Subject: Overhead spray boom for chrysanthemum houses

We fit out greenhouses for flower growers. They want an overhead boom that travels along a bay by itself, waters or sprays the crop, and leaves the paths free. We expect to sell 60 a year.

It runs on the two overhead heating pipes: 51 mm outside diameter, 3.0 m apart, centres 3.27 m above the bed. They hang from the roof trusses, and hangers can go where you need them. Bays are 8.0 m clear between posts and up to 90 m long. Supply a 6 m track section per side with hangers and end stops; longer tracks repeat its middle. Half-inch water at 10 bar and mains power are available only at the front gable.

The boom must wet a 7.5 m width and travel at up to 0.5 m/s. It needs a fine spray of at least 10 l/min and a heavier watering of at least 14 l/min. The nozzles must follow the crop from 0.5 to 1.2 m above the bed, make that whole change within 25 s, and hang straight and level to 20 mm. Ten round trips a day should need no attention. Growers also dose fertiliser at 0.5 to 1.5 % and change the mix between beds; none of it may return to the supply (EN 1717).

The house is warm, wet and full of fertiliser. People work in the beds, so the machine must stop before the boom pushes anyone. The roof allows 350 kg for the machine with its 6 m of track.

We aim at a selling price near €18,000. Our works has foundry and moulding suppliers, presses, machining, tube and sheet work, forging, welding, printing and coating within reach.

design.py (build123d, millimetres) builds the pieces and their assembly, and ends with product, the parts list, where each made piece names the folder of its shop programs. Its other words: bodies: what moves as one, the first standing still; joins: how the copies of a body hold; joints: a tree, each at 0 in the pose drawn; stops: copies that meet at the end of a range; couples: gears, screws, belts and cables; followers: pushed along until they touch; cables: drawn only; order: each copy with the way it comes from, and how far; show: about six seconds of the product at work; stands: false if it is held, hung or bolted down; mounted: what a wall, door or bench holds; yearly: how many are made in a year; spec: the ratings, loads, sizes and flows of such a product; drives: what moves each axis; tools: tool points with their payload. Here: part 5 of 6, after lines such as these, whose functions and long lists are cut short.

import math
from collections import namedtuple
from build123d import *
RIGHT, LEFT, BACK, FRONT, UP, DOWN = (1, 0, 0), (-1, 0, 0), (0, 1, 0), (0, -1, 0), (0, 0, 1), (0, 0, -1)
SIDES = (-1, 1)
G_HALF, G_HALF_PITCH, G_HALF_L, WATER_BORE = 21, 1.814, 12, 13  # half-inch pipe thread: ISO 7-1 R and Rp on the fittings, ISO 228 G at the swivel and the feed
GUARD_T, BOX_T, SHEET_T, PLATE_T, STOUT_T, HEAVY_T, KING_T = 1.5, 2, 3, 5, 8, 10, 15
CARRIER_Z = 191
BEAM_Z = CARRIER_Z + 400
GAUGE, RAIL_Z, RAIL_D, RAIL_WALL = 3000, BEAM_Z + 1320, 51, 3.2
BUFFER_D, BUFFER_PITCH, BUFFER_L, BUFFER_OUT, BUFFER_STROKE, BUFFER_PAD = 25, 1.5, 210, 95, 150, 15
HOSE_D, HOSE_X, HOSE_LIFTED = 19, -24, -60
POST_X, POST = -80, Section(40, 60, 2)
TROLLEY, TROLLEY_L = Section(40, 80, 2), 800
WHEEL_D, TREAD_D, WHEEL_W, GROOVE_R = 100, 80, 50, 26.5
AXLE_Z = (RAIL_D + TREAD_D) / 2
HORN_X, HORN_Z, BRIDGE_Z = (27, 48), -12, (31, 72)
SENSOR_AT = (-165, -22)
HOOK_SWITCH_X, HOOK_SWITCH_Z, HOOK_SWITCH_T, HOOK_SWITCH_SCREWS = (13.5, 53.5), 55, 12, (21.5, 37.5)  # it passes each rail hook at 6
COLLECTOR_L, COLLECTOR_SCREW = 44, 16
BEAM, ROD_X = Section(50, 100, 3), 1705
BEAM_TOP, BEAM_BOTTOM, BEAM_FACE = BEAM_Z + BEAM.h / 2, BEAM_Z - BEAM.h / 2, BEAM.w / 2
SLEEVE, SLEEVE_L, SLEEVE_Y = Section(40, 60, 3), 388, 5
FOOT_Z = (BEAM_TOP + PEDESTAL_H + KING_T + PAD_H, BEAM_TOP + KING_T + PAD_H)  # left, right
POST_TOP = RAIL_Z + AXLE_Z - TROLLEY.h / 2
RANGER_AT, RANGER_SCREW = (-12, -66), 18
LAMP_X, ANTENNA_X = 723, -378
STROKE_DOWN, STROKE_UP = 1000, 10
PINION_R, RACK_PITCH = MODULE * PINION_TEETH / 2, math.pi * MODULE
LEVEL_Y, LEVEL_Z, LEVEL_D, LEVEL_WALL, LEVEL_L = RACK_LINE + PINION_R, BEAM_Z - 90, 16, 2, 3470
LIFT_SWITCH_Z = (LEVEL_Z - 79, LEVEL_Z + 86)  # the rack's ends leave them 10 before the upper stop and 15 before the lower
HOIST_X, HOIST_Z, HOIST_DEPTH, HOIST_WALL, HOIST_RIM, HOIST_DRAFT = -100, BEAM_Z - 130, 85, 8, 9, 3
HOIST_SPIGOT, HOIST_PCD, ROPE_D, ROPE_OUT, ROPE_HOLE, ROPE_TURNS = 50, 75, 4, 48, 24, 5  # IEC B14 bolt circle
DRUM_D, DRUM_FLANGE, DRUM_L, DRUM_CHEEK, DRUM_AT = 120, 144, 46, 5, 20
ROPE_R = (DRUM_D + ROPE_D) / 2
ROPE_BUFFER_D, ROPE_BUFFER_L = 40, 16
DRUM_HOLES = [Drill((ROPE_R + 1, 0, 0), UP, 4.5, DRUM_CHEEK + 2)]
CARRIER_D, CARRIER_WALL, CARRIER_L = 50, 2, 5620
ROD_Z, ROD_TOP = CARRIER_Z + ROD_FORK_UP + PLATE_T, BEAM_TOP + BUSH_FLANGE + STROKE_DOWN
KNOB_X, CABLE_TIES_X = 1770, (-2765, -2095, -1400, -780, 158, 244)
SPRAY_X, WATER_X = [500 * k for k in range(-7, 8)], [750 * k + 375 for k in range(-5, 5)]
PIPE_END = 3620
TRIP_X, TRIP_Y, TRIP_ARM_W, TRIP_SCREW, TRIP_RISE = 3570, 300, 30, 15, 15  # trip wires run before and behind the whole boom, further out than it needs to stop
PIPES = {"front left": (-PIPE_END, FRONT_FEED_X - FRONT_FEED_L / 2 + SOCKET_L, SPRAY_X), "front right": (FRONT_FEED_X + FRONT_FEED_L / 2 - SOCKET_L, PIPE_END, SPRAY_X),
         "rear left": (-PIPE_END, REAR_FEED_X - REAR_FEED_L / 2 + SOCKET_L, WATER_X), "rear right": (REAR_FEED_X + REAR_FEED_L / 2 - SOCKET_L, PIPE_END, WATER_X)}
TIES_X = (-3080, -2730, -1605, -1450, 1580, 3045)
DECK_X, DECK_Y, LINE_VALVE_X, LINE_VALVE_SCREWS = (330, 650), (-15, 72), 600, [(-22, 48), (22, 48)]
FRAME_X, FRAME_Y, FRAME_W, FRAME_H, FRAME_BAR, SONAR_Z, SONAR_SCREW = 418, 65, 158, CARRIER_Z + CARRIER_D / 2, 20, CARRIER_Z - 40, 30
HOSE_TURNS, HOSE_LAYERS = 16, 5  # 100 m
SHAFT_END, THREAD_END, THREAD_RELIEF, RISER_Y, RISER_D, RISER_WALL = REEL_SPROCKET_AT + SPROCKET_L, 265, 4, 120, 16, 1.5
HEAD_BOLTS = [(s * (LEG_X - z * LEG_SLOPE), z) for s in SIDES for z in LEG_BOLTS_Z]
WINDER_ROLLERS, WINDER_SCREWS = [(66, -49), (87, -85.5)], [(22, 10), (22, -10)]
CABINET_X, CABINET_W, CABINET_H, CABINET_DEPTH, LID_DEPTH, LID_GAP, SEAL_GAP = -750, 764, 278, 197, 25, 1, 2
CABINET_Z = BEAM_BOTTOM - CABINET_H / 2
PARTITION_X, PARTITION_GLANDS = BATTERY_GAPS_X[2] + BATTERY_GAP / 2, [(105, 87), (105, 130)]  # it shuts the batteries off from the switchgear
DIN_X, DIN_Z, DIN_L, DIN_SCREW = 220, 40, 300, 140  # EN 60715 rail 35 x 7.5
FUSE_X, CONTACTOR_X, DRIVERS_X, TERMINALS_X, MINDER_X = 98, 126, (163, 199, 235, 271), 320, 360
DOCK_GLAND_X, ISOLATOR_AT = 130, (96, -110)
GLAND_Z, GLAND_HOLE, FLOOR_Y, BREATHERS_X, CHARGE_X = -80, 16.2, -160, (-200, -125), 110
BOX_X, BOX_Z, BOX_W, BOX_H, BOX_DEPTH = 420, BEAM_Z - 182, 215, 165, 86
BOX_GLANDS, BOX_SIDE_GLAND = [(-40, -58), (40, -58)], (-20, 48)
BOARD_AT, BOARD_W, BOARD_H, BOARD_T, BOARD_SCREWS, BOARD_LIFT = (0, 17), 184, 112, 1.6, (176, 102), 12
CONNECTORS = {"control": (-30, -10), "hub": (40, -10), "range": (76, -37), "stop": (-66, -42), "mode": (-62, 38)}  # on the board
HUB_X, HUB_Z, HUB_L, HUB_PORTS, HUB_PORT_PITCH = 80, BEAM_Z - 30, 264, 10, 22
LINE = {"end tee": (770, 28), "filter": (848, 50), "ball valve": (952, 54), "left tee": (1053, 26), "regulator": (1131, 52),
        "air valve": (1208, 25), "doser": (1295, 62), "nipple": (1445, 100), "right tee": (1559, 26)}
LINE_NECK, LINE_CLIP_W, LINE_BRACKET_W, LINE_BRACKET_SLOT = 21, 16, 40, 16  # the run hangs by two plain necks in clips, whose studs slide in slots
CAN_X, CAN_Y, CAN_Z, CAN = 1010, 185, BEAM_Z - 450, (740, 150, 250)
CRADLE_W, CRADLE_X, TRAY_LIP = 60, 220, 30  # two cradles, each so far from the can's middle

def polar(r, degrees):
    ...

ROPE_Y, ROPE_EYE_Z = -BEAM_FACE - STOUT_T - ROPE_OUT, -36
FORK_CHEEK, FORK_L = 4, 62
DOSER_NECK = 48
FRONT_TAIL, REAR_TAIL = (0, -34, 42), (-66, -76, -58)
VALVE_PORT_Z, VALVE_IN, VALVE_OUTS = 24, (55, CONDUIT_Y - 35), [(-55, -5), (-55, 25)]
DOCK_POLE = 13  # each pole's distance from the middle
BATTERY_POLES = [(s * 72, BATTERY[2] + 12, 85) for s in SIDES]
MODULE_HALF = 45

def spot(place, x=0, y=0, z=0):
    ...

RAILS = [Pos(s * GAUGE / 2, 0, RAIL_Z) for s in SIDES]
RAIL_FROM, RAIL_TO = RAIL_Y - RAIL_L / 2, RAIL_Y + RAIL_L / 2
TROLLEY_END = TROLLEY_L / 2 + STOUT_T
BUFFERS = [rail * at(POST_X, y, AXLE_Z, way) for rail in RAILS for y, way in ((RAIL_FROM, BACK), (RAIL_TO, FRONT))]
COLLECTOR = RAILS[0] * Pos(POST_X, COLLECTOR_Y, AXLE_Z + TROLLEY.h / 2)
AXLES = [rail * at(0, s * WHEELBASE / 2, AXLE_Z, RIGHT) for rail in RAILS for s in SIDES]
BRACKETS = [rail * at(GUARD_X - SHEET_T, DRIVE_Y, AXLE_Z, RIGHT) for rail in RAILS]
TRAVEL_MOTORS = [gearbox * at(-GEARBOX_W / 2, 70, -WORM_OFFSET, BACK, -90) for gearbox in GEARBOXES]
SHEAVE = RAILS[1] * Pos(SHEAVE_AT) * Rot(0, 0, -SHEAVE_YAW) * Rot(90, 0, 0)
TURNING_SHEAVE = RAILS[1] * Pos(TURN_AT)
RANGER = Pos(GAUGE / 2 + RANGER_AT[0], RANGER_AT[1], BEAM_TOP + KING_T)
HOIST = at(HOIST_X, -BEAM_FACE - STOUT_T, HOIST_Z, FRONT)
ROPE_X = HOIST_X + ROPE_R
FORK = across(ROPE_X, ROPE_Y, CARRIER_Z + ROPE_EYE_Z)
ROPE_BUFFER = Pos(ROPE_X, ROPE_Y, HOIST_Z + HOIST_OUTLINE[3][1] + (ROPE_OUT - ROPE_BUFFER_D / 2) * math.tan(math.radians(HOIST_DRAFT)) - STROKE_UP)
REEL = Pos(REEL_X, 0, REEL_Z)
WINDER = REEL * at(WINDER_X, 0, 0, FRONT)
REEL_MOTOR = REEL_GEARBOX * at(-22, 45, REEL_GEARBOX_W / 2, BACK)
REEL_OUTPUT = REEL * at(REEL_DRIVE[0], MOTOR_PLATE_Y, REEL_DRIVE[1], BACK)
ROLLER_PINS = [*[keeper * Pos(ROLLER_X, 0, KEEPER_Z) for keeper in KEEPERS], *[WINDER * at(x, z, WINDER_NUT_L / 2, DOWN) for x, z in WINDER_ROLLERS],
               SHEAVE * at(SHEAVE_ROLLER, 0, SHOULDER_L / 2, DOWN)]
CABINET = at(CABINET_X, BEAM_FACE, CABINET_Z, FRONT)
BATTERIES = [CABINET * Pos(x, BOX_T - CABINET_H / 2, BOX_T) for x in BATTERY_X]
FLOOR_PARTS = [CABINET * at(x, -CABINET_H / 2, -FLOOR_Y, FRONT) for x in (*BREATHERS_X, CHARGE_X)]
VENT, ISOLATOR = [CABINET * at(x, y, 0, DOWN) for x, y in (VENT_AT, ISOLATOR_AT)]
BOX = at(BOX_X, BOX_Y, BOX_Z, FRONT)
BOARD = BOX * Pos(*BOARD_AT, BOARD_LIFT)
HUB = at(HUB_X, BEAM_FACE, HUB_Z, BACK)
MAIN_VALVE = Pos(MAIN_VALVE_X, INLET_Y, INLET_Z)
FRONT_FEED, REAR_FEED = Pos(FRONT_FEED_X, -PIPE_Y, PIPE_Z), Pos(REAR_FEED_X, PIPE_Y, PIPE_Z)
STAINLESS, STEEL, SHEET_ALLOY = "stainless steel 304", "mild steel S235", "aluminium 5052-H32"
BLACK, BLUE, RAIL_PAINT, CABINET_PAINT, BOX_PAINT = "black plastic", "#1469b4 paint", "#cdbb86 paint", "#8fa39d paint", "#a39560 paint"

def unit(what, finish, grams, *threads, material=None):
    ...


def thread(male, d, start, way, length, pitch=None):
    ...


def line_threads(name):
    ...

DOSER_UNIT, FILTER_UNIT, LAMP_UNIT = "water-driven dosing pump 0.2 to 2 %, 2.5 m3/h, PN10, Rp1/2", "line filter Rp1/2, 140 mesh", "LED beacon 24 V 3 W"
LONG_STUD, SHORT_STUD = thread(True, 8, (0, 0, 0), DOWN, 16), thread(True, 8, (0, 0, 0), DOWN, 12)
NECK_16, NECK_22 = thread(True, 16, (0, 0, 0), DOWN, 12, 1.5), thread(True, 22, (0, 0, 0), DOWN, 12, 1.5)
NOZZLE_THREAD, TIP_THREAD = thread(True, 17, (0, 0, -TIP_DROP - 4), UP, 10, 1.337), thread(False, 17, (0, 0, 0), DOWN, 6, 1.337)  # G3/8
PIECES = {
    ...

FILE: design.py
    "Return bend": unit("return fitting R1/2 with hose tail", "brass", 300, thread(True, G_HALF, (-LINE_NECK, 0, 0), LEFT, G_HALF_L, G_HALF_PITCH)),
    "Bypass tee": unit("tee Rp1/2 with hose tail and cock", "brass", 160, *line_threads("left tee")),
    "Nipple": unit("barrel nipple R1/2 x 200", STAINLESS, 260, *[thread(True, G_HALF, (s * LINE["nipple"][1], 0, 0), (-s, 0, 0), G_HALF_L + 2, G_HALF_PITCH) for s in SIDES], material="stainless steel 316"),
    "Doser": unit(DOSER_UNIT, "#0f5fc8 plastic", 1400, *line_threads("doser"), thread(False, DOSER_NECK, (0, 0, -42), UP, 12, 2)),
    "Doser stem": unit(DOSER_UNIT, BLACK, 300, thread(True, DOSER_NECK, (0, 0, -42), UP, 10, 2)),
    "Air valve": unit("air release valve R1/2", "brass", 240, *line_threads("air valve")),
    "Regulator": unit("pressure regulator R1/2 x Rp1/2, 16 bar in, 1 to 6 bar out", "#7d6258 paint", 750, *line_threads("regulator")),
    "Ball valve": unit("check and shut-off valve R1/2 with test cocks", "brass", 700, *line_threads("ball valve")),
    "Filter head": unit(FILTER_UNIT, BLACK, 220, *line_threads("filter")),
    "Filter bowl": unit(FILTER_UNIT, "#8c8468 plastic", 130),
    "End tee": unit("tee R1/2 with two hose tails and drain cock", "brass", 190, *line_threads("end tee")),
    "Can": unit("flat concentrate can 20 litres", "#e58a2a plastic", 1800, material="HDPE"),
    "Clamp half": unit("twin pipe clamp DIN 3015-3 for 20, one half", "grey plastic", 30, material="PP"),
    "Pipe tie": unit("twin pipe clip 20", "grey plastic", 35, material="PP"),
    "Spray nozzle body": unit("saddle clamp nozzle body for 20 pipe, long anti-drip diaphragm", BLACK, 45, NOZZLE_THREAD, material="PA6-GF30"),
    "Water nozzle body": unit("saddle clamp nozzle body for 20 pipe, short anti-drip diaphragm", BLACK, 40, NOZZLE_THREAD, material="PA6-GF30"),
    "Spray tip": unit("flat-fan tip 110-02 in its cap, 0.8 l/min at 3 bar", "#d8a520 plastic", 8, TIP_THREAD, material="acetal (POM)"),
    "Water tip": unit("flat-fan tip 110-04 in its cap, 1.6 l/min at 3 bar", BLACK, 8, TIP_THREAD, material="acetal (POM)"),
    "Front feed": unit("press tee 20 with hose tail, long body", BLACK, 220),
    "Rear feed": unit("press tee 20 with hose tail and drain cock", "brass", 480),
    "Flush valve": unit("flush valve with press socket 20", "dark grey plastic", 60),
    "Line valve": unit("three-way motor ball valve 24 V 6 W, returns by itself without power", "#3c4256 plastic", 650, *[thread(False, 6, (x, y, 0), UP, 8) for x, y in LINE_VALVE_SCREWS]),
    "End switch": unit("photoelectric proximity switch M18, 24 V, 600 mm range", "#33454d plastic", 70, thread(True, 18, (0, 0, 0), DOWN, 40, 1)),
    "End switch nut": unit("thin nut M18x1", STAINLESS, 8, thread(False, 18, (0, 0, 0), UP, 4, 1)),
    "Hook switch": unit("inductive proximity switch, block 40 x 26 x 12, 24 V, 10 mm range", "dark grey plastic", 30),
    "Trip switch": unit("rope-pull safety switch 24 V 2 A, break contact, trips on pull and on slack, IP67", "dark grey plastic", 180, *[thread(False, 5, (0, s * TRIP_SCREW, 0), UP, 10) for s in SIDES]),
    "Dock contacts": unit("charging contact plate, two poles, 24 V 20 A, with socket for the charger's lead", "grey plastic", 260),
    "Collector": unit("charging collector, two sprung shoes, 24 V 20 A", "dark grey plastic", 90),
    "Lift switch": unit("inductive proximity switch M12, 24 V, 8 mm range on all metals", STAINLESS, 30, thread(True, 12, (0, 0, 0), DOWN, 4, 1)),
    "Range sensor": unit("laser distance sensor 24 V 2 W, 10 m on plain surfaces", "#2f5578 paint", 300, *[thread(False, 5, (s * RANGER_SCREW, 0, 0), UP, 10) for s in SIDES]),
    "Height sensor": unit("ultrasonic distance sensor 24 V 1 W, 2 m", "#8a8272 plastic", 350, *[thread(False, 6, (s * SONAR_SCREW, 0, 0), BACK, 12) for s in SIDES]),
    "Lamp base": unit(LAMP_UNIT, BLACK, 60, SHORT_STUD, thread(True, 52, (0, 0, 26), UP, 6, 1.5)),
    "Lamp lens": unit(LAMP_UNIT, "#f2701d plastic", 40, thread(False, 52, (0, 0, 26), UP, 6, 1.5)),
    "Antenna": unit("radio modem in a puck antenna, 24 V 1 W", "dark grey plastic", 160, SHORT_STUD),
    "Sensor hub": unit("passive distribution box, 10 ports M12", "dark grey plastic", 260),
    "Battery": unit("AGM battery 12 V 33 Ah", "dark grey plastic", 10200),
    "DIN rail": unit("top-hat rail EN 60715 35x7.5 x 300", "zinc steel", 100),
    "Main breaker": unit("DC circuit breaker 40 A for DIN rail", "white plastic", 120, material="PA6 V0"),
    "Contactor": unit("DC safety contactor 40 A, coil 24 V 4 W, for DIN rail", "grey plastic", 260, material="PA6 V0"),
    "Motor driver": unit("H-bridge motor driver 24 V 12 A, 25 A peak, speed or current mode, with current limit, enable input and brake output, for DIN rail", "#2e6b4a plastic", 190, material="PA6 V0"),
    "Terminal block": unit("terminal block 12 x 3 tiers for DIN rail, with a 4 A fuse, and a 10 A fuse and blocking diode for charging", "grey plastic", 150, material="PA6 V0"),
    "Battery minder": unit("low-voltage disconnect 24 V 10 A, opens at 23 V, for DIN rail", "white plastic", 80, material="PA6 V0"),
    "Isolator": unit("battery isolator switch 22 mm, 24 V 63 A, lockable", "red plastic", 90, NECK_22),
    "Battery pad": unit("self-adhesive EPDM foam tape 15x6, 0.38 m", "black rubber", 5, material="foam"),
    "Battery spacer": unit("self-adhesive EPDM foam block 80 x 80 x 20", "black rubber", 15, material="foam"),
    "Breather": unit("breather plug M16", "dark grey plastic", 15, NECK_16),
    "Charging socket": unit("charging socket 24 V 10 A, M16", BLACK, 30, NECK_16),
    "Stop button": unit("emergency stop button 22 mm, 24 V 2 A, two break contacts", "#3a1512 plastic", 50, NECK_22),
    "Mode switch": unit("selector switch 22 mm, 24 V 2 A", BLACK, 40, NECK_22),
    "Button nut": unit("panel nut M22x1.5", BLACK, 3, thread(False, 22, (0, 0, 0), UP, 6, 1.5)),
    "Cabinet seal": unit("self-adhesive EPDM foam tape 5x3, 2.4 m", "black rubber", 11, material="foam"),
    "Control seal": unit("self-adhesive EPDM foam tape 5x3, 0.75 m", "black rubber", 4, material="foam"),
}
PIECES["Reel shaft"]["threads"] = [thread(True, G_HALF, (0, 0, THREAD_END), DOWN, THREAD_END - SHAFT_END - THREAD_RELIEF, G_HALF_PITCH)]


# ---------------------------------------------------------------- joins and order of assembly

def each(name, *numbers):
    """Copies of one piece by number; each(name) is its only copy."""
    return [f"{name}-{k}" for k in numbers or (1,)]


def span(name, first, last):
    return each(name, *range(first, last + 1))


def only(names):
    return [f"{name}-1" for name in names.split(", ")]


def joined(how, host, guests):
    return [[guest, host, how] for guest in guests]


def put(names, way=UP, travel=60):
    return {"put": names, "from": list(way), "travel": travel}


def led(names, *path):
    return {"put": names, "path": [list(move) for move in path]}


def wound(names, how="wound"):
    return {"put": names, "in_place": how}


def group(name, *steps):
    return {"group": name, "steps": list(steps)}


def facing(place, sign=1):
    return [round(sign * v, 4) for v in place.z_axis.direction]


def rail_steps(k):
    ends = [step for n, inside, outside in ((2 * k - 1, BACK, FRONT), (2 * k, FRONT, BACK)) for step in (
        put(each("Rail end", n), outside), put(each("Buffer", n) + each("Buffer rod", n), inside, BUFFER_L), put(each("Buffer nut", n), outside, BUFFER_L - BUFFER_OUT))]
    return [put(each("Rail", k)), put(span("Rail shoe", 3 * k - 2, 3 * k), DOWN), put(span("Rail hook", 3 * k - 2, 3 * k), RIGHT), *ends]


def trolley_steps(k):
    two, four = (2 * k - 1, 2 * k), range(4 * k - 3, 4 * k + 1)
    inner, outer = [2 * a - 1 for a in two], [2 * a for a in two]
    post, end = (("Left post", "Trolley end"), ("Right post", "Right trolley end"))[k - 1]
    extras = [put(each("Foot boss"), RIGHT)] if k == 1 else [put(each(name), DOWN) for name in ("Shelf packer", "Sheave shelf", "Sheave arm")]
    rings = lambda numbers: each("Bearing outer ring", *numbers) + each("Bearing inner ring", *numbers)
    drive = group(f"travel drive {k}", put(each("Motor bracket", k)), put(each("Bracket arm", *two), RIGHT, 20),
                  put(each("Travel gearbox", k) + each("Travel motor", k) + each("Travel output", k), LEFT),
                  put(each("Gearbox screw", *four), LEFT, 90), put(each("Drive sprocket", k), RIGHT, 110), put(each("End washer", 8 + k), RIGHT), put(each("End screw", 8 + k), RIGHT))
    return [put(each("Trolley tube", k)), put(each(end, 1), FRONT), put(each(end, 2), BACK), put(each(post), DOWN), put(each("Post foot", k), DOWN), *extras,
            put(span("Post cable clip", 3 * k - 2, 3 * k), BACK), put(each("Hook switch", k), BACK), put(each("Hook switch screw", *two), BACK),
            put(each("Bearing housing", *two), RIGHT, 110), put(each("Trolley ferrule", *[8 + n for n in four]), LEFT), put(each("Housing washer", *four), LEFT), put(each("Housing bolt", *four), LEFT, 70),
            put(rings(inner), RIGHT), put(each("Bearing spacer", *two), LEFT, 110), put(rings(outer), LEFT), put(each("Axle", *two), RIGHT, 150), put(each("Axle ring", *two), LEFT),
            put(each("Axle key", *four), DOWN, 15), put(each("Wheel", *two), RIGHT), put(each("Wheel sprocket", *two), LEFT),
            put(each("End washer", *inner), RIGHT), put(each("End screw", *inner), RIGHT), put(each("End washer", *outer), LEFT), put(each("End screw", *outer), LEFT),
            put(each("Bracket ferrule", *two), UP, 90), drive, put([f"@travel drive {k}"], LEFT, 120), put(each("Bracket bolt", *two), UP, 110), put(each("Bracket nut", *two), DOWN),
            wound(each("Front chain", k), "opened"), wound(each("Rear chain", k), "opened"),
            put(each("Front guard", k), FRONT, 440), put(each("Rear guard", k), BACK, 280), put(each("Guard screw", *four))]


def keeper_steps(k):
    return [group(f"keeper {k}", put(each("Keeper", k)), put(each("Guide roller", k)), put(each("Roller pin", k)), put(each("Roller jam nut", k), DOWN)),
            put([f"@keeper {k}"], DOWN, 160), put(each("Trolley ferrule", 2 * k - 1, 2 * k), LEFT), put(each("Keeper bolt", 2 * k - 1, 2 * k), LEFT), put(each("Keeper nut", 2 * k - 1, 2 * k), RIGHT, 25)]


def rod_steps(k):
    five = range(5 * k - 4, 5 * k + 1)
    return [group(f"rod {k}", put(each("Guide rod", k)), put(each("Rod plug", k)), put(each("Rod fork", k), DOWN), put(each("Rack rivet nut", *five), BACK), put(each("Rack", k), BACK),
                  put(each("Rack pin", 2 * k - 1, 2 * k) + each("Rack screw", *five), BACK)),
            put([f"@rod {k}"], DOWN, ROD_TOP - ROD_Z), put(each("Rod cap", k)), put(each("Rod cap screw", k))]


def head_steps(k, way):
    out = [-v for v in way]
    return group(f"head {k}", put(each("Head plate", k)), put(each("Plain bush", 4 + k), way), put(each("Reel bearing housing", k) + each("Reel bearing ring", k), way),
                 put(each("Reel bearing bolt", 2 * k - 1, 2 * k), out), put(each("Reel bearing washer", 2 * k - 1, 2 * k), way), put(each("Reel bearing nut", 2 * k - 1, 2 * k), way))


def on_pipe(which, body, stations):
    a, b, _ = PIPES[which]
    return each(body, *[k + 1 for k, x in enumerate(stations) if a < x < b])


def line_steps(row, feed, body, tip, stations, valves):
    steps = [put(each(feed))]
    for side, way, valve in zip(("left", "right"), (LEFT, RIGHT), valves):
        steps += [put(each(f"{row.capitalize()} {side} pipe"), way), put(on_pipe(f"{row} {side}", body, stations), way, PIPE_END + 300), put(each("Flush valve", valve), way)]
    return group(f"{row} line", *steps, put(span(tip, 1, len(stations)), DOWN))


OFF_RAIL = (0, 0, RAIL_D / 2 - HORN_Z + 2), (-300, 0, 0)  # without its keepers, a trolley is lifted until its horns clear the pipe
DIN_MODULES = only("Main breaker, Contactor, Terminal block, Battery minder") + span("Motor driver", 1, 4)
ORDER = [
    group("left rail", *rail_steps(1), put(each("Dock arm"), BACK), put(each("Dock contacts"), RIGHT, 30), led(each("Dock screw", 1, 2), (0, 0, -25), (-200, 0, 0))), put(["@left rail"]),
    group("right rail", *rail_steps(2), put(span("Hose cradle", 1, 3), DOWN), put(each("Feed union"), BACK)), put(["@right rail"]),
    group("left trolley", *trolley_steps(1), put(each("End switch", 1), FRONT), put(each("End switch", 2), BACK), put(each("End switch nut", 1), BACK, 45), put(each("End switch nut", 2), FRONT, 42),
          put(each("Collector")), put(each("Collector screw", 1, 2)), put(each("Large rivet nut", 3), FRONT), put(each("Post washer"), FRONT), put(each("Post bolt"), FRONT)),
    led(["@left trolley"], *OFF_RAIL),
    group("right trolley", *trolley_steps(2), put(only("Sheave") + each("Hose roller", 3), facing(SHEAVE, -1), 10),
          put(only("Sheave pin") + each("Roller pin", 7), facing(SHEAVE, -1), 70), put(only("Sheave nut") + each("Roller jam nut", 5), facing(SHEAVE), 30)),
    led(["@right trolley"], *OFF_RAIL),
    *[step for k in (1, 2, 3, 4) for step in keeper_steps(k)], put(each("Turning sheave"), DOWN), put(each("Sheave pin", 2), DOWN, 70), led(each("Sheave nut", 2), (0, 0, 15), (0, -80, 0), (0, 0, 400)),

    group("frame", put(each("Beam")), put(each("Sleeve", 1), LEFT), put(each("Sleeve", 2), RIGHT), put(each("Brace", 1, 2), FRONT), put(each("Sleeve collar", 1, 2), DOWN, 90),
          put(each("Pedestal side", 1, 2)), put(only("Pedestal top, Post seat")), put(each("Shaft hanger", 1, 2) + each("Can cradle", 1, 2), BACK), put(each("Conduit hanger"), DOWN),
          put(each("Can tray"), RIGHT, CAN[0] + 20), put(each("Line bracket", 1, 2) + only("Hoist plate, Box hanger"), FRONT), put(each("Cheek stud", 1, 2), LEFT), put(each("Cheek stud", 3, 4), RIGHT),
          put(each("Large rivet nut", 1, 2)), put(each("Small rivet nut", 1, 2), FRONT), put(each("Small rivet nut", 3, 4) + span("Beam cable clip", 1, 6), BACK),
          put(each("Pivot pad")), put(each("Pad bolt", 1, 2)),
          *[put(names, way) for k, way in ((1, LEFT), (2, RIGHT)) for names in (each("Cheek", k), each("Cheek washer", 2 * k - 1, 2 * k), each("Cheek nut", 2 * k - 1, 2 * k))],
          put(each("Guide bush", 1, 3)), put(each("Guide bush", 2, 4), DOWN), put(span("Bush washer", 1, 4), FRONT), put(span("Bush screw", 1, 4), FRONT), *rod_steps(1), *rod_steps(2)),
    put(["@frame"], DOWN, 200), put(each("Pivot block"), FRONT, 120), put(span("King washer", 1, 4), UP, 150), put(span("King screw", 1, 4), UP, 150), put(span("Foot pin", 1, 4)), put(each("Boss cap")),

    put(each("Plain bush", 1, 3, 4), RIGHT, 20), put(each("Plain bush", 2), LEFT, 20), put(each("Pinion", 1, 2), BACK), put(each("Pinion shim", 1, 2), BACK), put(each("Levelling shaft"), RIGHT, LEVEL_L + 20),
    put(each("Pinion pin", 1, 2) + each("Lift switch", 1, 2), BACK), put(each("Shaft plug", 1), LEFT, 20), put(each("Shaft plug", 2), RIGHT, 20), put(each("Conduit bushing", 1), RIGHT, 20),
    put(each("Pinion guard", 1, 2), BACK), put(span("Pinion guard screw", 1, 4), BACK), put(span("Beam ferrule", 1, 4), DOWN, 110), put(span("Beam ferrule", 5, 7), UP, 110),
    group("hoist", put(each("Hoist housing")), put(only("Hoist motor, Hoist output"), FRONT, 90), put(span("Hoist motor screw", 1, 4), BACK, 110), put(each("Rope drum"), BACK, 90),
          put(each("End washer", 11), BACK), put(each("End screw", 11), BACK), put(each("Rope stop"), BACK)),
    put(["@hoist"], FRONT), put(span("Hoist screw", 1, 4), FRONT),

    group("left stand", put(each("Skid", 1)), put(each("Reel leg", 1, 2)), put(each("Motor plate"), BACK)), put(["@left stand"]),
    group("right stand", put(each("Skid", 2)), put(each("Reel leg", 3, 4))), put(["@right stand"]),
    put(span("Skid bolt", 1, 4), UP, 130), put(span("Skid nut", 1, 4), DOWN, 30),
    group("reel", put(each("Reel shaft")), put(each("Reel web", 1), FRONT, 200), put(each("Reel web", 2), BACK, 200), put(each("Reel core"), FRONT, 450), put(each("Riser"), UP, 160),
          # the hose is crimped on the elbow and wound onto the finished reel; drawn as one coil, it is slid on
          put(each("Reel elbow")), put(each("Supply hose"), FRONT, 450), put(span("Reel ferrule", 1, 6), FRONT, 320),
          put(each("Reel flange", 1), FRONT, 130), put(each("Reel flange", 2), BACK, 130), put(span("Tie rod", 1, 6), BACK, 340), put(span("Dome nut", 1, 6), FRONT), put(span("Dome nut", 7, 12), BACK),
          head_steps(2, FRONT), put(["@head 2"], BACK, 130),
          group("winder", put(only("Winder screw, Winder nut")), put(each("Winder cheek"), FRONT, 250), put(each("Winder cheek screw", 1, 2), FRONT, 30), put(each("Hose roller", 1, 2), BACK),
                put(each("Roller pin", 5, 6), BACK), put(each("Roller nut", 1, 2), FRONT), put(each("Winder bar"), FRONT, 220)),
          put(["@winder"], FRONT), head_steps(1, BACK), put(["@head 1"], FRONT, 130), put(each("Winder bar screw", 1), BACK), put(each("Winder bar screw", 2), FRONT)),
    put(["@reel"], UP, 320), *[put(span(name, first, first + 3), way) for first, way in ((1, FRONT), (5, BACK)) for name in ("Leg ferrule", "Leg washer", "Leg bolt")],
    *[led(each("Leg nut", 4 * k + n), (0, -14 * s, 0), (math.copysign(35, x), 0, 25) if z < 0 else (0, 0, 70), (0, 200 * s, 0)) for k, s in enumerate(SIDES) for n, (x, z) in enumerate(HEAD_BOLTS, 1)],
    put(only("Reel gearbox, Reel motor, Reel output"), FRONT), put(span("Reel gearbox screw", 1, 4), BACK), put(each("Reel key", 1, 2), RIGHT, 15),
    put(only("Reel front sprocket, Winder sprocket"), FRONT), put(only("Reel rear sprocket, Reel motor sprocket"), BACK), put(each("Reel set screw", 1, 2) + each("Sprocket set screw", 1, 2), LEFT, 25),
    wound(each("Reel chain"), "opened"), wound(each("Winder chain"), "opened"),
    put(each("Long standoff", 1, 2), FRONT), put(each("Winder cover"), FRONT), put(each("Winder cover screw", 1, 2), FRONT, 90),
    put(each("Short standoff", 1, 2), BACK), group("drive cover", put(each("Drive cover")), put(each("Closed rivet nut", 9, 10), BACK)), put(["@drive cover"], BACK),
    put(each("Drive cover screw", 1, 2), BACK), put(each("Swivel spacer", 1, 2) + each("Swivel gasket"), BACK), put(only("Swivel body, Swivel rotor"), BACK), put(each("Swivel screw", 1, 2), BACK),

    group("cabinet", put(each("Cabinet")), put(each("Cabinet end", 1, 2) + each("Partition"), FRONT, 220), put(each("Closed rivet nut", 1, 2), LEFT), put(each("Closed rivet nut", 3, 4), RIGHT),
          put(span("Clinch nut", 1, 4) + span("Gland", 1, 6) + only("Vent, Isolator"), BACK), put(span("Gland nut", 1, 6) + each("Gland nut", 15) + each("Button nut", 3), FRONT, 220),
          put(each("Breather", 1, 2) + each("Charging socket"), DOWN), put(span("Gland nut", 12, 14), UP, 40),
          put(each("Gland", 10, 11), LEFT, 30), put(each("Gland nut", 10, 11), RIGHT, 30), put(each("DIN rail"), FRONT, 220), put(each("DIN rail screw", 1, 2), FRONT, 220),
          put(DIN_MODULES, FRONT, 220), *[led(each("Battery spacer", k), (0, 0, 60), (0, -220, 0)) for k in (1, 2, 3)]),
    put(["@cabinet"], FRONT, 220), put(span("Cabinet bolt", 1, 3), UP, 130), led(span("Cabinet washer", 1, 3), (0, 0, -22), (0, -200, 0)), led(span("Cabinet nut", 1, 3), (0, 0, -18), (0, -200, 0)),
    *[led(each("Battery", k), (0, 0, 20), (0, -220, 0)) for k in (1, 2)],
    group("battery bar", put(each("Battery bar")), put(each("Battery pad"), BACK)), put(["@battery bar"], FRONT, 90), put(each("Battery screw", 1, 2), FRONT, 220),
    group("cabinet lid", put(each("Cabinet lid")), put(each("Cabinet seal"), BACK)), put(["@cabinet lid"], FRONT), put(each("Lid screw", 1, 2), LEFT, 30), put(each("Lid screw", 3, 4), RIGHT, 30),
    group("control box", put(each("Control box")), put(each("Closed rivet nut", 5, 6), LEFT), put(each("Closed rivet nut", 7, 8), RIGHT),
          put(span("Board standoff", 1, 5) + each("Gland", 7, 8), BACK), put(each("Gland", 9), RIGHT), put(each("Gland nut", 7, 8), FRONT, 100), put(each("Gland nut", 9), LEFT, 30)),
    put(["@control box"], FRONT), put(each("Control box washer", 1, 2), FRONT, 100), put(each("Control box screw", 1, 2), FRONT, 100), put(each("Controller board"), FRONT, 100), put(span("Board screw", 1, 5), FRONT, 100),
    group("control lid", put(each("Control lid")), put(each("Control seal"), BACK), put(only("Stop button, Mode switch"), FRONT), put(each("Button nut", 1, 2), BACK)),
    put(["@control lid"], FRONT), put(each("Lid screw", 5, 6), LEFT, 30), put(each("Lid screw", 7, 8), RIGHT, 30),
    put(only("Range sensor, Antenna")), put(only("Lamp base, Lamp lens")), put(each("Range sensor screw", 1, 2), DOWN, 30), put(each("Sensor hub"), BACK), put(each("Sensor hub screw", 1, 2), BACK),

    group("inlet", put(each("Main valve")), put(each("Strainer"), LEFT), put(each("Backflow valve"), RIGHT), put(each("Hose union"), RIGHT)), put(["@inlet"], FRONT), put(each("Main valve screw", 1, 2), FRONT),
    # the whole run is screwed together on the bench; its clips open, and are shut round it afterward; drawn shut, they are slid on
    group("dosing line", put(only("Doser, Doser stem")), put(each("Nipple"), RIGHT), put(each("Bypass tee", 2), RIGHT), put(each("Air valve"), LEFT), put(each("Regulator"), LEFT), put(each("Bypass tee", 1), LEFT),
          put(each("Line clip", 1, 2)), put(each("Return bend"), RIGHT), put(each("Ball valve"), LEFT), put(only("Filter head, Filter bowl"), LEFT), put(each("End tee"), LEFT), put(each("Line clip nut", 1, 2))),
    put(["@dosing line"], DOWN, 250), put(each("Line clip nut", 3, 4)),
    led(each("Can"), (0, 0, TRAY_LIP + 5), (CAN[0] + 20, 0, 0)),

    group("boom", put(each("Carrier")), put(each("Rope lug"), DOWN), put(each("Conduit lug"), (0, 0.8, 0.6)), put(each("Valve deck")), put(each("Sonar frame"), DOWN),
          put(each("Height sensor"), BACK), put(each("Height sensor screw", 1, 2), FRONT), put(each("Line valve")), put(each("Line valve screw", 1, 2), DOWN),
          put(each("Carrier plug", 1), LEFT), put(each("Carrier plug", 2), RIGHT), put(each("Feeler"), LEFT), put(each("Marker ball"), RIGHT), put(each("Large rivet nut", 4, 5)), put(each("Star knob", 1, 2)),
          put(each("Rope fork")), put(each("Fork bolt"), RIGHT, 30), put(each("Fork nut"), LEFT, 20), put(each("Conduit bushing", 2), RIGHT, 20),
          put(span("Carrier ferrule", 1, 7)), put(each("Fork ferrule", 1, 2), FRONT), put(span("Hanger bolt", 1, 7), UP, 130), put(span("Saddle", 1, 7), DOWN, 90), put(span("Clamp half", 1, 7), DOWN),
          line_steps("front", "Front feed", "Spray nozzle body", "Spray tip", SPRAY_X, (1, 2)), line_steps("rear", "Rear feed", "Water nozzle body", "Water tip", WATER_X, (3, 4)),
          put(["@front line"], DOWN, 100), led(["@rear line"], (0, 0, -14), (0, 4, 0), (0, 0, -200)), put(each("Clamp half", 8, 9)), put(each("Trip arm", 1, 2)), put(each("Trip arm bolt", 1, 2)),
          put(span("Clamp half", 10, 18), DOWN), put(span("Clamp washer", 1, 9), DOWN), put(span("Hanger nut", 1, 9), DOWN), put(span("Pipe tie", 1, len(TIES_X)), DOWN),
          put(each("Trip switch", 1, 2) + each("Trip eye", 1, 2)), put(span("Trip switch screw", 1, 4) + each("Trip eye nut", 1, 2), DOWN), wound(span("Cable tie", 1, len(CABLE_TIES_X)), "tied")),
    put(["@boom"], DOWN, 300), put(each("Rod washer", 1, 2), FRONT), put(each("Rod bolt", 1, 2), FRONT, 90), put(each("Rod washer", 3, 4), BACK), put(each("Rod nut", 1, 2), BACK),
    put(each("Rope buffer"), FRONT),
]

JOINS = [
    # TIG welds; weldments are passivated in the bath, frame and carrier with pickling paste. The track is MAG welded and painted
    *[join for k in (1, 2) for join in (
        *joined("weld", f"Rail-{k}", span("Rail shoe", 3 * k - 2, 3 * k) + each("Rail end", 2 * k - 1, 2 * k)),
        *joined("weld", f"Trolley tube-{k}", each(("Trolley end", "Right trolley end")[k - 1], 1, 2)),
        *joined("weld", ("Left post-1", "Right post-1")[k - 1], each("Trolley tube", k) + each("Post foot", k)),
        *joined("weld", f"Motor bracket-{k}", each("Bracket arm", 2 * k - 1, 2 * k)),
        *joined("weld", f"Sleeve-{k}", each("Beam") + each("Brace", k) + each("Sleeve collar", k) + each("Cheek stud", 2 * k - 1, 2 * k)),
        *joined("weld", f"Guide rod-{k}", each("Rod plug", k) + each("Rod fork", k)),
        *joined("weld", f"Skid-{k}", each("Reel leg", 2 * k - 1, 2 * k)),
        *joined("weld", f"Reel web-{k}", only("Reel shaft, Reel core")),
        [f"Pedestal side-{k}", "Pedestal top-1", "weld"], [f"Cabinet end-{k}", "Cabinet-1", "weld"])],
    *[[f"Rail hook-{k}", f"Rail shoe-{k}", "weld"] for k in range(1, 7)], *[[f"Hose cradle-{k}", f"Rail shoe-{k + 3}", "weld"] for k in (1, 2, 3)],
    ["Dock arm-1", "Rail end-1", "weld"], ["Partition-1", "Cabinet-1", "weld"],
    *joined("weld", "Beam-1", [copy for name in ("Brace", "Pedestal side", "Shaft hanger", "Line bracket", "Can cradle") for copy in each(name, 1, 2)] + only("Post seat, Conduit hanger, Hoist plate, Box hanger")),
    *joined("weld", "Foot boss-1", only("Left post, Post foot")), *joined("weld", "Carrier-1", only("Rope lug, Conduit lug, Valve deck")),
    *joined("weld", "Sheave shelf-1", only("Sheave arm, Shelf packer")), ["Shelf packer-1", "Trolley tube-2", "weld"], ["Riser-1", "Reel shaft-1", "weld"],
    ["Motor plate-1", "Reel leg-2", "weld"], ["Sonar frame-1", "Valve deck-1", "weld"], *joined("weld", "Can tray-1", each("Can cradle", 1, 2)),
    # the inner rings slide onto the axle, and its end screw clamps them
    *[[f"Bearing outer ring-{k}", f"Bearing housing-{(k + 1) // 2}", "press"] for k in range(1, 9)],
    *[[f"Plain bush-{k + 1}", seat, "press"] for k, seat in enumerate(each("Cheek", 1, 2) + each("Shaft hanger", 1, 2) + each("Head plate", 1, 2))],
    # spring pins are 0.4 to 0.5 larger when free; they are drawn as they sit
    *[[f"Pinion pin-{k}", seat, "press"] for k in (1, 2) for seat in (f"Pinion-{k}", "Levelling shaft-1")],
    *[[pin, seat, "press"] for k in (1, 2) for pin in each("Rack pin", 2 * k - 1, 2 * k) for seat in (f"Rack-{k}", f"Guide rod-{k}")],
    *[[pin, seat, "press"] for k, seats in ((1, "Pivot pad, Pedestal top"), (2, "Pivot block, Post seat")) for pin in each("Foot pin", 2 * k - 1, 2 * k) for seat in each("Post foot", k) + only(seats)],
    # a bearing unit's ring slides on, and is locked on the shaft by its own two grub screws
    *joined("press", "Reel shaft-1", each("Reel bearing ring", 1, 2)),
    # tube inserts grip with ribs 0.5 oversize, which are left out
    *joined("press", "Carrier-1", each("Carrier plug", 1, 2)), *joined("press", "Levelling shaft-1", each("Shaft plug", 1, 2)), ["Boss cap-1", "Foot boss-1", "press"],
    # the sheet flows into the groove of a clinch nut or stand-off, which is left out
    *joined("press", "Cabinet-1", span("Clinch nut", 1, 4)), *joined("press", "Control box-1", span("Board standoff", 1, 5)),
    # rivet nuts are upset behind the wall; the bulge is left out
    *joined("crimp", "Beam-1", each("Large rivet nut", 1, 2) + span("Small rivet nut", 1, 4)), ["Large rivet nut-3", "Left post-1", "crimp"], *joined("crimp", "Carrier-1", each("Large rivet nut", 4, 5)),
    *[join for k in (1, 2) for join in joined("crimp", f"Guide rod-{k}", span("Rack rivet nut", 5 * k - 4, 5 * k))],
    *[[f"Closed rivet nut-{k + 1}", wall, "crimp"] for k, wall in enumerate(each("Cabinet end", 1, 1, 2, 2) + 4 * each("Control box") + 2 * each("Drive cover"))],
    ["Conduit bushing-1", "Conduit hanger-1", "snap"], ["Conduit bushing-2", "Conduit lug-1", "snap"],
    *joined("snap", "DIN rail-1", DIN_MODULES),
    ["Line clip-1", "Ball valve-1", "clamp"], ["Line clip-2", "Return bend-1", "clamp"], *joined("tie", "Carrier-1", span("Cable tie", 1, len(CABLE_TIES_X))),
    ["Reel elbow-1", "Riser-1", "crimp"], ["Can-1", "Can tray-1", "rests"],
    # seals and clips come with their adhesive
    ["Cabinet seal-1", "Cabinet lid-1", "glue"], ["Control seal-1", "Control lid-1", "glue"], ["Battery pad-1", "Battery bar-1", "glue"], *joined("glue", "Cabinet-1", span("Battery spacer", 1, 3)),
    *joined("glue", "Beam-1", span("Beam cable clip", 1, 6)),
    *joined("glue", "Left post-1", span("Post cable clip", 1, 3)), *joined("glue", "Right post-1", span("Post cable clip", 4, 6)),
    # a nozzle body's strap opens, and is screwed shut round the pipe; drawn shut, it is slid on
    *[join for k, (which, (_, _, stations)) in enumerate(PIPES.items()) for join in (
        *joined("clamp", f"{which.capitalize()} pipe-1", on_pipe(which, "Spray nozzle body" if k < 2 else "Water nozzle body", stations)),
        *joined("crimp", f"{which.capitalize()} pipe-1", each("Front feed" if k < 2 else "Rear feed") + each("Flush valve", k + 1)))],
    *[[f"Pipe tie-{k + 1}", f"{row} {'left' if x < 0 else 'right'} pipe-1", "snap"] for k, x in enumerate(TIES_X) for row in ("Front", "Rear")],
]


# ---------------------------------------------------------------- bodies and joints

def in_order(steps):
    return [name for step in steps for name in (in_order(step["steps"]) if "group" in step else step["put"]) if not name.startswith("@")]


def in_group(name, steps=ORDER):
    return [copy for step in steps if "group" in step for copy in (in_order(step["steps"]) if step["group"] == name else in_group(name, step["steps"]))]


WHEELS = ["left front wheel", "left rear wheel", "right front wheel", "right rear wheel"]
RAMS = ["left front buffer", "left rear buffer", "right front buffer", "right rear buffer"]
MOVING = {
    **{ram: each("Buffer rod", k) for k, ram in enumerate(RAMS, 1)},
    **{wheel: each("Wheel", k) + each("Axle", k) + each("Bearing spacer", k) + each("Axle ring", k) + each("Wheel sprocket", k)
       + [copy for name in ("Bearing inner ring", "Axle key", "End washer", "End screw") for copy in each(name, 2 * k - 1, 2 * k)] for k, wheel in enumerate(WHEELS, 1)},
    **{drive: each("Travel output", k) + each("Drive sprocket", k) + each("End washer", 8 + k) + each("End screw", 8 + k) for k, drive in enumerate(("left drive", "right drive"), 1)},
    **{f"guide roller {k}": each("Guide roller", k) for k in (1, 2, 3, 4)},
    **{f"hose roller {k}": each("Hose roller", k) for k in (1, 2, 3)},
    "sheave": each("Sheave"),
    "turning sheave": each("Turning sheave"),
    "boom": in_group("boom") + in_group("rod 1") + in_group("rod 2") + span("Rod washer", 1, 4) + each("Rope buffer")
            + [copy for name in ("Rod cap", "Rod cap screw", "Rod bolt", "Rod nut") for copy in each(name, 1, 2)],
    "levelling shaft": each("Levelling shaft") + each("Pinion", 1, 2) + each("Pinion pin", 1, 2) + each("Pinion shim", 1, 2) + each("Shaft plug", 1, 2),
    "rope drum": only("Rope drum, Hoist output, Rope stop") + each("End washer", 11) + each("End screw", 11),
    "reel": only("Reel shaft, Reel core, Riser, Reel elbow, Supply hose, Reel front sprocket, Reel rear sprocket, Swivel rotor, Swivel gasket") + span("Reel ferrule", 1, 6) + span("Tie rod", 1, 6) + span("Dome nut", 1, 12)
            + [copy for name in ("Reel web", "Reel flange", "Reel bearing ring", "Reel key", "Reel set screw") for copy in each(name, 1, 2)],
    "reel drive": only("Reel output, Reel motor sprocket, Sprocket set screw"),
    "winder screw": only("Winder screw, Winder sprocket") + each("Sprocket set screw", 2),
    "hose guide": only("Winder nut, Winder cheek") + each("Winder cheek screw", 1, 2) + each("Roller pin", 5, 6) + each("Roller nut", 1, 2),
}
TRACK = [copy for copy in in_group("left rail") + in_group("right rail") if not copy.startswith("Buffer rod")]
GANTRY = [copy for copy in in_order(ORDER) if copy not in TRACK and not any(copy in body for body in MOVING.values())]
TRAVEL_SHORT = BUFFER_OUT + BUFFER_PAD + TROLLEY_END  # of the rail's ends, with the buffers pressed home
TRAVEL = [RAIL_FROM + TRAVEL_SHORT, RAIL_TO - TRAVEL_SHORT]


def hinge(body, place, on="gantry", axis=None):
    return {"name": body, "type": "hinge", "on": on, "moves": body, "at": spot(place), "axis": list(axis or facing(place))}


JOINTS = [
    {"name": "travel", "type": "slide", "on": "track", "moves": "gantry", "at": [0, 0, RAIL_Z], "axis": list(BACK), "range": TRAVEL},
    {"name": "lift", "type": "slide", "on": "gantry", "moves": "boom", "at": [0, 0, LEVEL_Z], "axis": list(UP), "range": [-STROKE_DOWN, STROKE_UP]},
    hinge("reel", REEL, axis=BACK),
    *[hinge(wheel, axle) for wheel, axle in zip(WHEELS, AXLES)], hinge("left drive", BRACKETS[0]), hinge("right drive", BRACKETS[1]),
    *[hinge(f"guide roller {k + 1}", pin) for k, pin in enumerate(ROLLER_PINS[:4])],
    hinge("levelling shaft", Pos(0, LEVEL_Y, LEVEL_Z), axis=RIGHT), hinge("rope drum", HOIST), hinge("reel drive", REEL_OUTPUT), hinge("winder screw", WINDER, axis=BACK),
    {"name": "hose guide", "type": "slide", "on": "gantry", "moves": "hose guide", "at": spot(WINDER), "axis": list(BACK), "range": [s * (HOSE_TURNS - 1) * HOSE_D / 2 for s in SIDES]},
    hinge("hose roller 1", ROLLER_PINS[4], "hose guide"), hinge("hose roller 2", ROLLER_PINS[5], "hose guide"), hinge("hose roller 3", ROLLER_PINS[6]), hinge("sheave", SHEAVE), hinge("turning sheave", TURNING_SHEAVE),
    *[{"name": ram, "type": "slide", "on": "track", "moves": ram, "at": spot(buffer), "axis": facing(buffer), "range": [-BUFFER_STROKE, 0]} for ram, buffer in zip(RAMS, BUFFERS)],
]
FOLLOWERS = [{"joint": ram, "between": [f"Buffer rod-{k + 1}", end], "toward": 1} for k, (ram, end) in enumerate(zip(RAMS, each("Trolley end", 1, 2) + each("Right trolley end", 1, 2)))]
COUPLES = [
    *[couple for k, side in enumerate(("left", "right"), 1) for couple in (
        {"follows": f"{side} front wheel", "drive": "travel", "ratio": -math.degrees(2 / TREAD_D), "between": [f"Wheel-{2 * k - 1}", f"Rail-{k}"], "friction": True},
        {"follows": f"{side} drive", "drive": f"{side} front wheel", "between": [f"Drive sprocket-{k}", f"Wheel sprocket-{2 * k - 1}"], "belt": f"Front chain-{k}"},
        {"follows": f"{side} rear wheel", "drive": f"{side} drive", "between": [f"Wheel sprocket-{2 * k}", f"Drive sprocket-{k}"], "belt": f"Rear chain-{k}"})],
    {"follows": "rope drum", "drive": "lift", "ratio": math.degrees(1 / ROPE_R), "cable": True},
    {"follows": "levelling shaft", "drive": "lift", "ratio": -math.degrees(1 / PINION_R), "between": ["Pinion-1", "Rack-1"]},
    {"follows": "reel drive", "drive": "reel", "between": ["Reel motor sprocket-1", "Reel rear sprocket-1"], "belt": "Reel chain-1"},
    {"follows": "winder screw", "drive": "reel", "between": ["Winder sprocket-1", "Reel front sprocket-1"], "belt": "Winder chain-1"},
    {"follows": "hose guide", "drive": "winder screw", "ratio": HOSE_D / 360, "between": ["Winder nut-1", "Winder screw-1"], "unit": True},
]


# ---------------------------------------------------------------- cables, hoses and rope

def routed(d, finish, corners, radius=None):
    """A cable through corners, each rounded; a body's name among them holds for the corners that follow it."""
    body, stations = "gantry", []
    for corner in corners:
        if isinstance(corner, str):
            body = corner
        else:
            stations.append((body, Vector(corner)))
    legs = [b - a for (_, a), (_, b) in zip(stations, stations[1:])]
    through = [(*stations[0], legs[0])]
    for k, (before, after) in enumerate(zip(legs, legs[1:]), 1):
        body, corner = stations[k]
        room = min(before.length / (1 if k == 1 else 2), after.length / (1 if k == len(legs) - 1 else 2))
        back = min((radius or 4 * d) * math.tan(math.radians(before.get_angle(after) / 2)), room)
        through += [(body, corner - before.normalized() * back, before), (body, corner + after.normalized() * back, after)]
    through.append((*stations[-1], legs[-1]))
    kept = [through[0], *[b for a, b in zip(through, through[1:]) if (b[1] - a[1]).length > 0.5]]
    return {"d": d, "finish": finish, "through": [[body, [round(v, 2) for v in point], [round(v, 4) for v in way.normalized()]] for body, point, way in kept]}


def hose(d, finish, corners):
    return routed(d, finish, corners, radius=600)


def in_cabinet(x, z, depth):
    return spot(CABINET, x, z, depth)


def terminal(x, top, tier, out=0):
    """A screw terminal on the top (1) or bottom (-1) of a DIN module, or a place so far out from it."""
    return in_cabinet(x, DIN_Z + top * (MODULE_HALF + out), TIERS[tier])


def jumper(d, finish, x0, x1, top, tier, out=20):
    return routed(d, finish, [terminal(x0, top, tier), terminal(x0, top, tier, out), terminal(x1, top, tier, out), terminal(x1, top, tier)])


def pole(battery, side, out=0):
    x, z, depth = BATTERY_POLES[side]
    return spot(BATTERIES[battery], x, z + out, depth)


def gland_to_lane(x, lane, way):
    """Out through a gland in the cabinet's back, and up to a lane on the beam's rear face."""
    gland_x, gland_z = CABINET_X + x, CABINET_Z + GLAND_Z
    return [(gland_x, RISE_Y, gland_z), (gland_x, RISE_Y, lane), (gland_x + way * 80, LANE_Y, lane)]


def to_lane(x, lane, way):
    """From a module's bottom, through the gland under it."""
    return [terminal(x, -1, 2), in_cabinet(x, GLAND_Z, TIERS[2]), *gland_to_lane(x, lane, way)]


def into_motor(place, d, box):
    return [spot(place, -d / 2 - 16, 0, box - 50 - out) for out in (45, 0)]


def hub_port(k):
    return HUB_X + (k - HUB_PORTS / 2) * HUB_PORT_PITCH


def into_hub(k, z):
    return [(hub_port(k), RISE_Y, z), (hub_port(k), RISE_Y, HUB_Z), (hub_port(k), BEAM_FACE + 34, HUB_Z)]


def lane_to_hub(k, lane, side=-1):
    return [(hub_port(k) + side * 70, LANE_Y, lane), *into_hub(k, lane)]


def onto_board(name, start):
    """From a place in the control box, over to a connector on the board."""
    x, y = CONNECTORS[name]
    return [start, (spot(BOARD, x, y)[0], start[1], spot(BOARD, x, y)[2]), spot(BOARD, x, y, BOARD_T)]


def into_box(k, name, z):
    x, y = BOX_GLANDS[k]
    return [(BOX_X + x, RISE_Y, z), (BOX_X + x, RISE_Y, BOX_Z + y), *onto_board(name, spot(BOX, x, y, 62))]


def down_post(k, x, turn_x, lane):
    """Down the back of the left (0) or right (1) post, and past its foot to a lane; x and turn_x count from the post's middle."""
    x, turn_x = POSTS_X[k] + x, POSTS_X[k] + turn_x
    return [(x, POST_LANE_Y, POST_TOP - 190), (x, POST_LANE_Y, FOOT_Z[k] + 110), (turn_x, POST_LANE_Y, FOOT_Z[k] + 30), (turn_x, LANE_Y, lane)]


def over_trolley(k, start, y):
    """Along the top of a trolley's tube, and down its inner face at y."""
    edge, top, way = POST_X + TROLLEY.w / 2, AXLE_Z + TROLLEY.h / 2 + 3.5, math.copysign(1, start)
    return [spot(RAILS[k], *point) for point in ((edge - 6, start, top), (edge - 6, y + 30 * way, top), (edge + 12, y, top + 3), (edge + 5, y, 0))]


def from_hook_switch(k):
    y = TROLLEY_END + HOOK_SWITCH_T / 2
    return [*[spot(RAILS[k], x, y, z) for x, z in ((HOOK_SWITCH_X[0], HOOK_SWITCH_Z), (-20, HOOK_SWITCH_Z), (-62, 118))], *over_trolley(k, 365, 46)]


def round_sheave(sheave, r, start, wrap):
    """Two corners, which rounded make the hose's arc on a sheave."""
    return [spot(sheave, *polar(r / math.cos(math.radians(wrap / 4)), start + k * wrap / 4)) for k in (1, 3)]


def rope():
    """From its stop through the drum's cheek, round the drum, and down to the fork on the boom; with the boom at its lowest, 2.4 turns stay on."""
    first, steps = DRUM_AT + DRUM_CHEEK + ROPE_D / 2, 6 * ROPE_TURNS
    tail = [["rope drum", spot(HOIST, *DRUM_HOLES[0].at[:2], z), facing(HOIST)] for z in (DRUM_AT - 10, DRUM_AT + 2)]
    turns = [["rope drum", spot(HOIST, *polar(ROPE_R + 0.1, -60 * k), first + (ROPE_OUT - first) * k / steps), list(Vector(spot(HOIST, *polar(1, -60 * k - 90))) - HOIST.position)] for k in (0.1, *range(1, steps + 1))]
    return {"d": ROPE_D, "finish": "stainless steel", "through": [*tail, *turns, ["gantry", [ROPE_X, ROPE_Y, HOIST_Z - 125], list(DOWN)],
                                                                   *[["boom", point, list(DOWN)] for point in (spot(ROPE_BUFFER, 0, 0, -ROPE_BUFFER_L), spot(FORK, 0, FORK_L))]]}


def spiral(x, y, top, turns=8, r=17, pitch=16):
    """The corners of a spiral cable's coils, which give 700 more of length."""
    return [(x + u, y + v, top - k * pitch / 4) for k in range(4 * turns) for u, v in [polar(r * math.sqrt(2), 90 * k - 45)]]


RUBBER, GREY, RED, SIGNAL = "black rubber", "dark grey plastic", "red plastic", "blue plastic"
POWER_D, MOTOR_D, SENSOR_D, SHEAVE_WRAP = 5, 8, 4, 57
TIERS = (18, 30, 44)  # depths of the terminals from the cabinet's back
LANE_Y, POST_LANE_Y, RISE_Y = BEAM_FACE + 5, POST.h / 2 + 5, BEAM_FACE + 70
LANES = {name: BEAM_TOP - drop for name, drop in {"control": 6, "dock": 6, "left motor": 15, "right motor": 15, "hoist": 24, "rear switch": 32, "right hook": 32,
                                                  "front switch": 37, "antenna": 42, "top switch": 47, "bottom switch": 52, "left hook": 57}.items()}
POSTS_X = LEFT_POST, RIGHT_POST = -GAUGE / 2 + POST_X, GAUGE / 2 + POST_X
SWITCH_X, SWITCH_Z, SWITCH_END = -GAUGE / 2 + SENSOR_AT[0], RAIL_Z + SENSOR_AT[1], TROLLEY_END - 40
LIFT_SWITCH_END = SLEEVE_Y + SLEEVE.h / 2 + 40
GUIDE = Vector(spot(WINDER, *[sum(v) / 2 for v in zip(*WINDER_ROLLERS)]))
GUIDE_WAY = Vector(-math.cos(math.radians(30)), 0, -math.sin(math.radians(30)))
VALVE_Z = CARRIER_Z + CARRIER_D / 2 + SHEET_T + VALVE_PORT_Z
TEES_X = [LINE[name][0] for name in ("left tee", "right tee", "end tee")]
FEELER_X = -CARRIER_L / 2 - 16
REAR_INLET = Vector(spot(REAR_FEED, *REAR_TAIL))

# Supply: two AGM batteries in series give 24 V, 40 A at most, through the main breaker and the isolator on the cabinet's back. A run of 100 m out and home takes 30 Wh of their 790.
#   They are charged between runs at the dock, or at the socket in the cabinet's floor, through the 10 A fuse; the diode keeps the collector's shoes dead on the way.
#   Drive rail 24 V 34 A: isolator, contactor, then the four drivers (12 A each, 25 A peak), on 6 mm2 wire.
#   Control rail 24 V 1.5 A: isolator, battery minder, 4 A fuse in the terminal block, 18-core control cable, 3 A fuse on the board. Logic rail 5 V 0.1 A: the board's regulator.
# Driver 1: left travel motor; 2: right travel motor (9.5 A each); 3: hoist motor (6.5 A); 4: reel motor (8 A). Each has one hybrid cable,
#   with 2 x 1.5 mm2 for the motor, two cores for its brake (the driver's brake output) and four for its Hall encoder.
# The board gives drivers 1 to 3 speed and direction, and driver 4 current and direction; it counts the encoders through the control cable, the terminal block and the signal jumpers.
# Stop loop: the stop button's first contact, the feeler and both trip switches lie in series with the contactor's coil; the button's second contact feeds the drivers' enable inputs.
#   Any of them cuts the drive rail, all brakes close, the machine stands in 100, and the board shuts the main valve.
# The hub's trunk cable brings to the board: two end switches, two hook switches, two lift switches, the height sensor and the radio modem (inputs); the stop loop;
#   main valve, line valve and beacon (switched outputs). The range sensor, which looks ahead for the gable and for trolleys, and the mode switch have inputs of their own.
#   Each hook switch counts its rail's hooks: they give the place along the bay, and the two together square the gantry; the encoders count between hooks.
#   The end switches see the rail's end plate 360 before the buffer is met; the machine ramps down in 250, and at the front creeps on 80, until the collector lies under the dock.
#   Line valve, height sensor and stop loop share the spiral cable, and part in the line valve's terminal room.
# Water: 10 bar at the feed union, of which the rear line's 16 l/min lose 4.2 in the hose. Then come filter, main valve (5 bar out) and backflow valve, and only then the doser,
#   so that it runs on clean water at half its rating and nothing dosed flows back; the regulator gives the tips 3 bar, and the second filter keeps undissolved salts from them.
#   Main valve and ball valve shut the doser off for service; the bypass gives 5 bar at most. The front line takes 12 l/min. The cocks of bypass and drain stand shut.
#   The loop to the boom is the same hose in a 26 conduit, with 150 to spare at the lowest.
CABLES = [
    routed(POWER_D, RUBBER, [pole(0, 1), pole(0, 1, 26), pole(1, 0, 26), pole(1, 0)]),
    routed(POWER_D, RED, [pole(1, 1), pole(1, 1, 65), in_cabinet(FUSE_X, *PARTITION_GLANDS[0]), terminal(FUSE_X, 1, 1, 20), terminal(FUSE_X, 1, 1)]),
    routed(POWER_D, RUBBER, [pole(0, 0), pole(0, 0, 65), *[in_cabinet(x, *PARTITION_GLANDS[1]) for x in (-240, 120)], terminal(TERMINALS_X + 10, 1, 2, 37), terminal(TERMINALS_X + 10, 1, 2)]),
    *[routed(POWER_D, RED, [terminal(x, -1, 0), terminal(x, -1, 0, 26), in_cabinet(ISOLATOR_AT[0] + u, -60, 72), spot(ISOLATOR, u, 0, -72), spot(ISOLATOR, u, 0, -42)])
      for x, u in ((FUSE_X - 4, -4), (CONTACTOR_X + 12, 4))],
    *[jumper(POWER_D, RED, a - 2, b + 2, 1, tier, 24) for a, b, tier in zip((CONTACTOR_X, *DRIVERS_X), DRIVERS_X, (1, 0, 1, 0))],
    *[jumper(POWER_D, RUBBER, a, b, 1, 2, 22) for a, b in zip(DRIVERS_X, (*DRIVERS_X[1:], TERMINALS_X - 10))],
    *[jumper(SENSOR_D, SIGNAL, x + 12, TERMINALS_X - 6 + 8 * k, -1, 0, 20 + 7 * k) for k, x in enumerate(DRIVERS_X[::-1])],
    jumper(SENSOR_D, SIGNAL, CONTACTOR_X - 8, TERMINALS_X + 18, -1, 1, 24),
    jumper(POWER_D, RED, CONTACTOR_X + 4, MINDER_X, -1, 1, 34), jumper(POWER_D, RED, MINDER_X, TERMINALS_X, 1, 0, 24),
    routed(POWER_D, GREY, [spot(FLOOR_PARTS[2], 0, 0, -24), spot(FLOOR_PARTS[2], 0, 0, -56), terminal(TERMINALS_X + 20, -1, 2, 78), terminal(TERMINALS_X + 20, -1, 2)]),

    routed(POWER_D + 1, GREY, [terminal(TERMINALS_X + 12, -1, 2), terminal(TERMINALS_X + 12, -1, 2, 50), in_cabinet(TERMINALS_X - 20, -60, 70), in_cabinet(DOCK_GLAND_X, GLAND_Z, 70),
                               *gland_to_lane(DOCK_GLAND_X, LANES["dock"], -1), *down_post(0, 10, -32, LANES["dock"])[::-1], *over_trolley(0, -290, 36)[::-1],
                               *[spot(COLLECTOR, DOCK_POLE, COLLECTOR_L / 2 + out, 10) for out in (25, 0)]]),
    *[routed(MOTOR_D, RUBBER, [*to_lane(DRIVERS_X[k], LANES[name], SIDES[k]), *down_post(k, x, turn_x, LANES[name])[::-1], (POSTS_X[k] - 60, 70, POST_TOP - 110), *into_motor(TRAVEL_MOTORS[k], 80, 90)])
      for k, name, x, turn_x in ((0, "left motor", 2, -40), (1, "right motor", -4, -48))],
    routed(MOTOR_D, RUBBER, [*to_lane(DRIVERS_X[2], LANES["hoist"], 1), (HOIST_X - 110, LANE_Y + 10, LANES["hoist"]), (HOIST_X - 30, LANE_Y + 30, BEAM_TOP + 8), (HOIST_X + 40, -50, BEAM_TOP + 8),
                             *[spot(HOIST, 86, z, HOIST_DEPTH + depth) for z, depth in ((135, 18), (0, 18), (0, 56))]]),
    routed(MOTOR_D, RUBBER, [*to_lane(DRIVERS_X[3], BEAM_Z, 1)[:-1], (HOIST_X - 120, RISE_Y, BEAM_Z), (HOIST_X - 40, 170, BEAM_Z + 30), *into_motor(REEL_MOTOR, 76, 105)]),
    routed(MOTOR_D, GREY, [*to_lane(TERMINALS_X, LANES["control"], 1), (BOX_X - 130, LANE_Y, LANES["control"]), *into_box(0, "control", LANES["control"])]),
    routed(MOTOR_D, GREY, [spot(HUB, hub_port(6) - HUB_X, 0, 34), (hub_port(6), RISE_Y + 25, HUB_Z), *into_box(1, "hub", HUB_Z)]),

    *[routed(SENSOR_D, RUBBER, [(SWITCH_X, s * SWITCH_END, SWITCH_Z), (SWITCH_X, s * 310, SWITCH_Z), (LEFT_POST - 26, s * 160, POST_TOP - 24), (LEFT_POST - 26, 35 + s * 22, POST_TOP - 24), (LEFT_POST - 26, 44 + s * 6, POST_TOP - 100),
                                *down_post(0, x, turn_x, LANES[name]), *lane_to_hub(port, LANES[name])]) for s, name, port, x, turn_x in ((-1, "front switch", 4, -9.5, -52), (1, "rear switch", 5, -5, -47))],
    *[routed(SENSOR_D, RUBBER, [*from_hook_switch(k), *down_post(k, x, turn_x, LANES[name]), *lane_to_hub(port, LANES[name], SIDES[k])])
      for k, name, port, x, turn_x in ((0, "left hook", 0, -14, -57), (1, "right hook", 10, 6, -38))],
    routed(SENSOR_D, RUBBER, [(-ROD_X, LIFT_SWITCH_END, LIFT_SWITCH_Z[0]), (-ROD_X, RISE_Y + 10, LIFT_SWITCH_Z[0]), (-ROD_X + 30, RISE_Y + 10, BEAM_BOTTOM), (-ROD_X + 150, LANE_Y, LANES["bottom switch"]), *lane_to_hub(1, LANES["bottom switch"])]),
    routed(SENSOR_D, RUBBER, [(-ROD_X, LIFT_SWITCH_END, LIFT_SWITCH_Z[1]), (-ROD_X, RISE_Y + 10, LIFT_SWITCH_Z[1]), (-ROD_X + 120, LANE_Y, LANES["top switch"]), *lane_to_hub(2, LANES["top switch"])]),
    routed(SENSOR_D, RUBBER, [(ANTENNA_X, 55, BEAM_TOP + 5), (ANTENNA_X, 85, BEAM_TOP + 5), (ANTENNA_X + 40, 70, LANES["antenna"]), (ANTENNA_X + 100, LANE_Y, LANES["antenna"]), *lane_to_hub(3, LANES["antenna"])]),
    routed(SENSOR_D, RUBBER, [spot(MAIN_VALVE, 0, -43, -20), spot(MAIN_VALVE, 0, -43, -60), *into_hub(8, BEAM_BOTTOM - 15)]),
    routed(SENSOR_D, GREY, [(LAMP_X - 26, 0, BEAM_TOP + 28), (LAMP_X - 46, 0, BEAM_TOP + 28), (LAMP_X - 50, -BEAM_FACE - 4, BEAM_TOP + 4), (LAMP_X - 50, -BEAM_FACE - 4, BEAM_BOTTOM - 8), (LAMP_X - 70, 45, BEAM_BOTTOM - 8),
                            (LAMP_X - 90, 80, BEAM_Z + 8), (BOX_X, 45, BEAM_Z + 8), *into_hub(9, BEAM_Z + 8)]),
    routed(SENSOR_D + 1, RUBBER, [spot(RANGER, -30, 0, 20), spot(RANGER, -100, 0, 20), (RIGHT_POST - 100, -18, BEAM_TOP + 3), (BOX_X + 150, -18, BEAM_TOP + 3), (BOX_X + 118, -BEAM_FACE - 10, BEAM_TOP + 3), (BOX_X + 125, -BEAM_FACE - 4, BEAM_BOTTOM),
                              spot(BOX, BOX_W / 2 + 50, 40, 30), spot(BOX, BOX_W / 2 + 50, *BOX_SIDE_GLAND), spot(BOX, BOARD_AT[0] + CONNECTORS["range"][0], *BOX_SIDE_GLAND), spot(BOARD, *CONNECTORS["range"], BOARD_T)]),
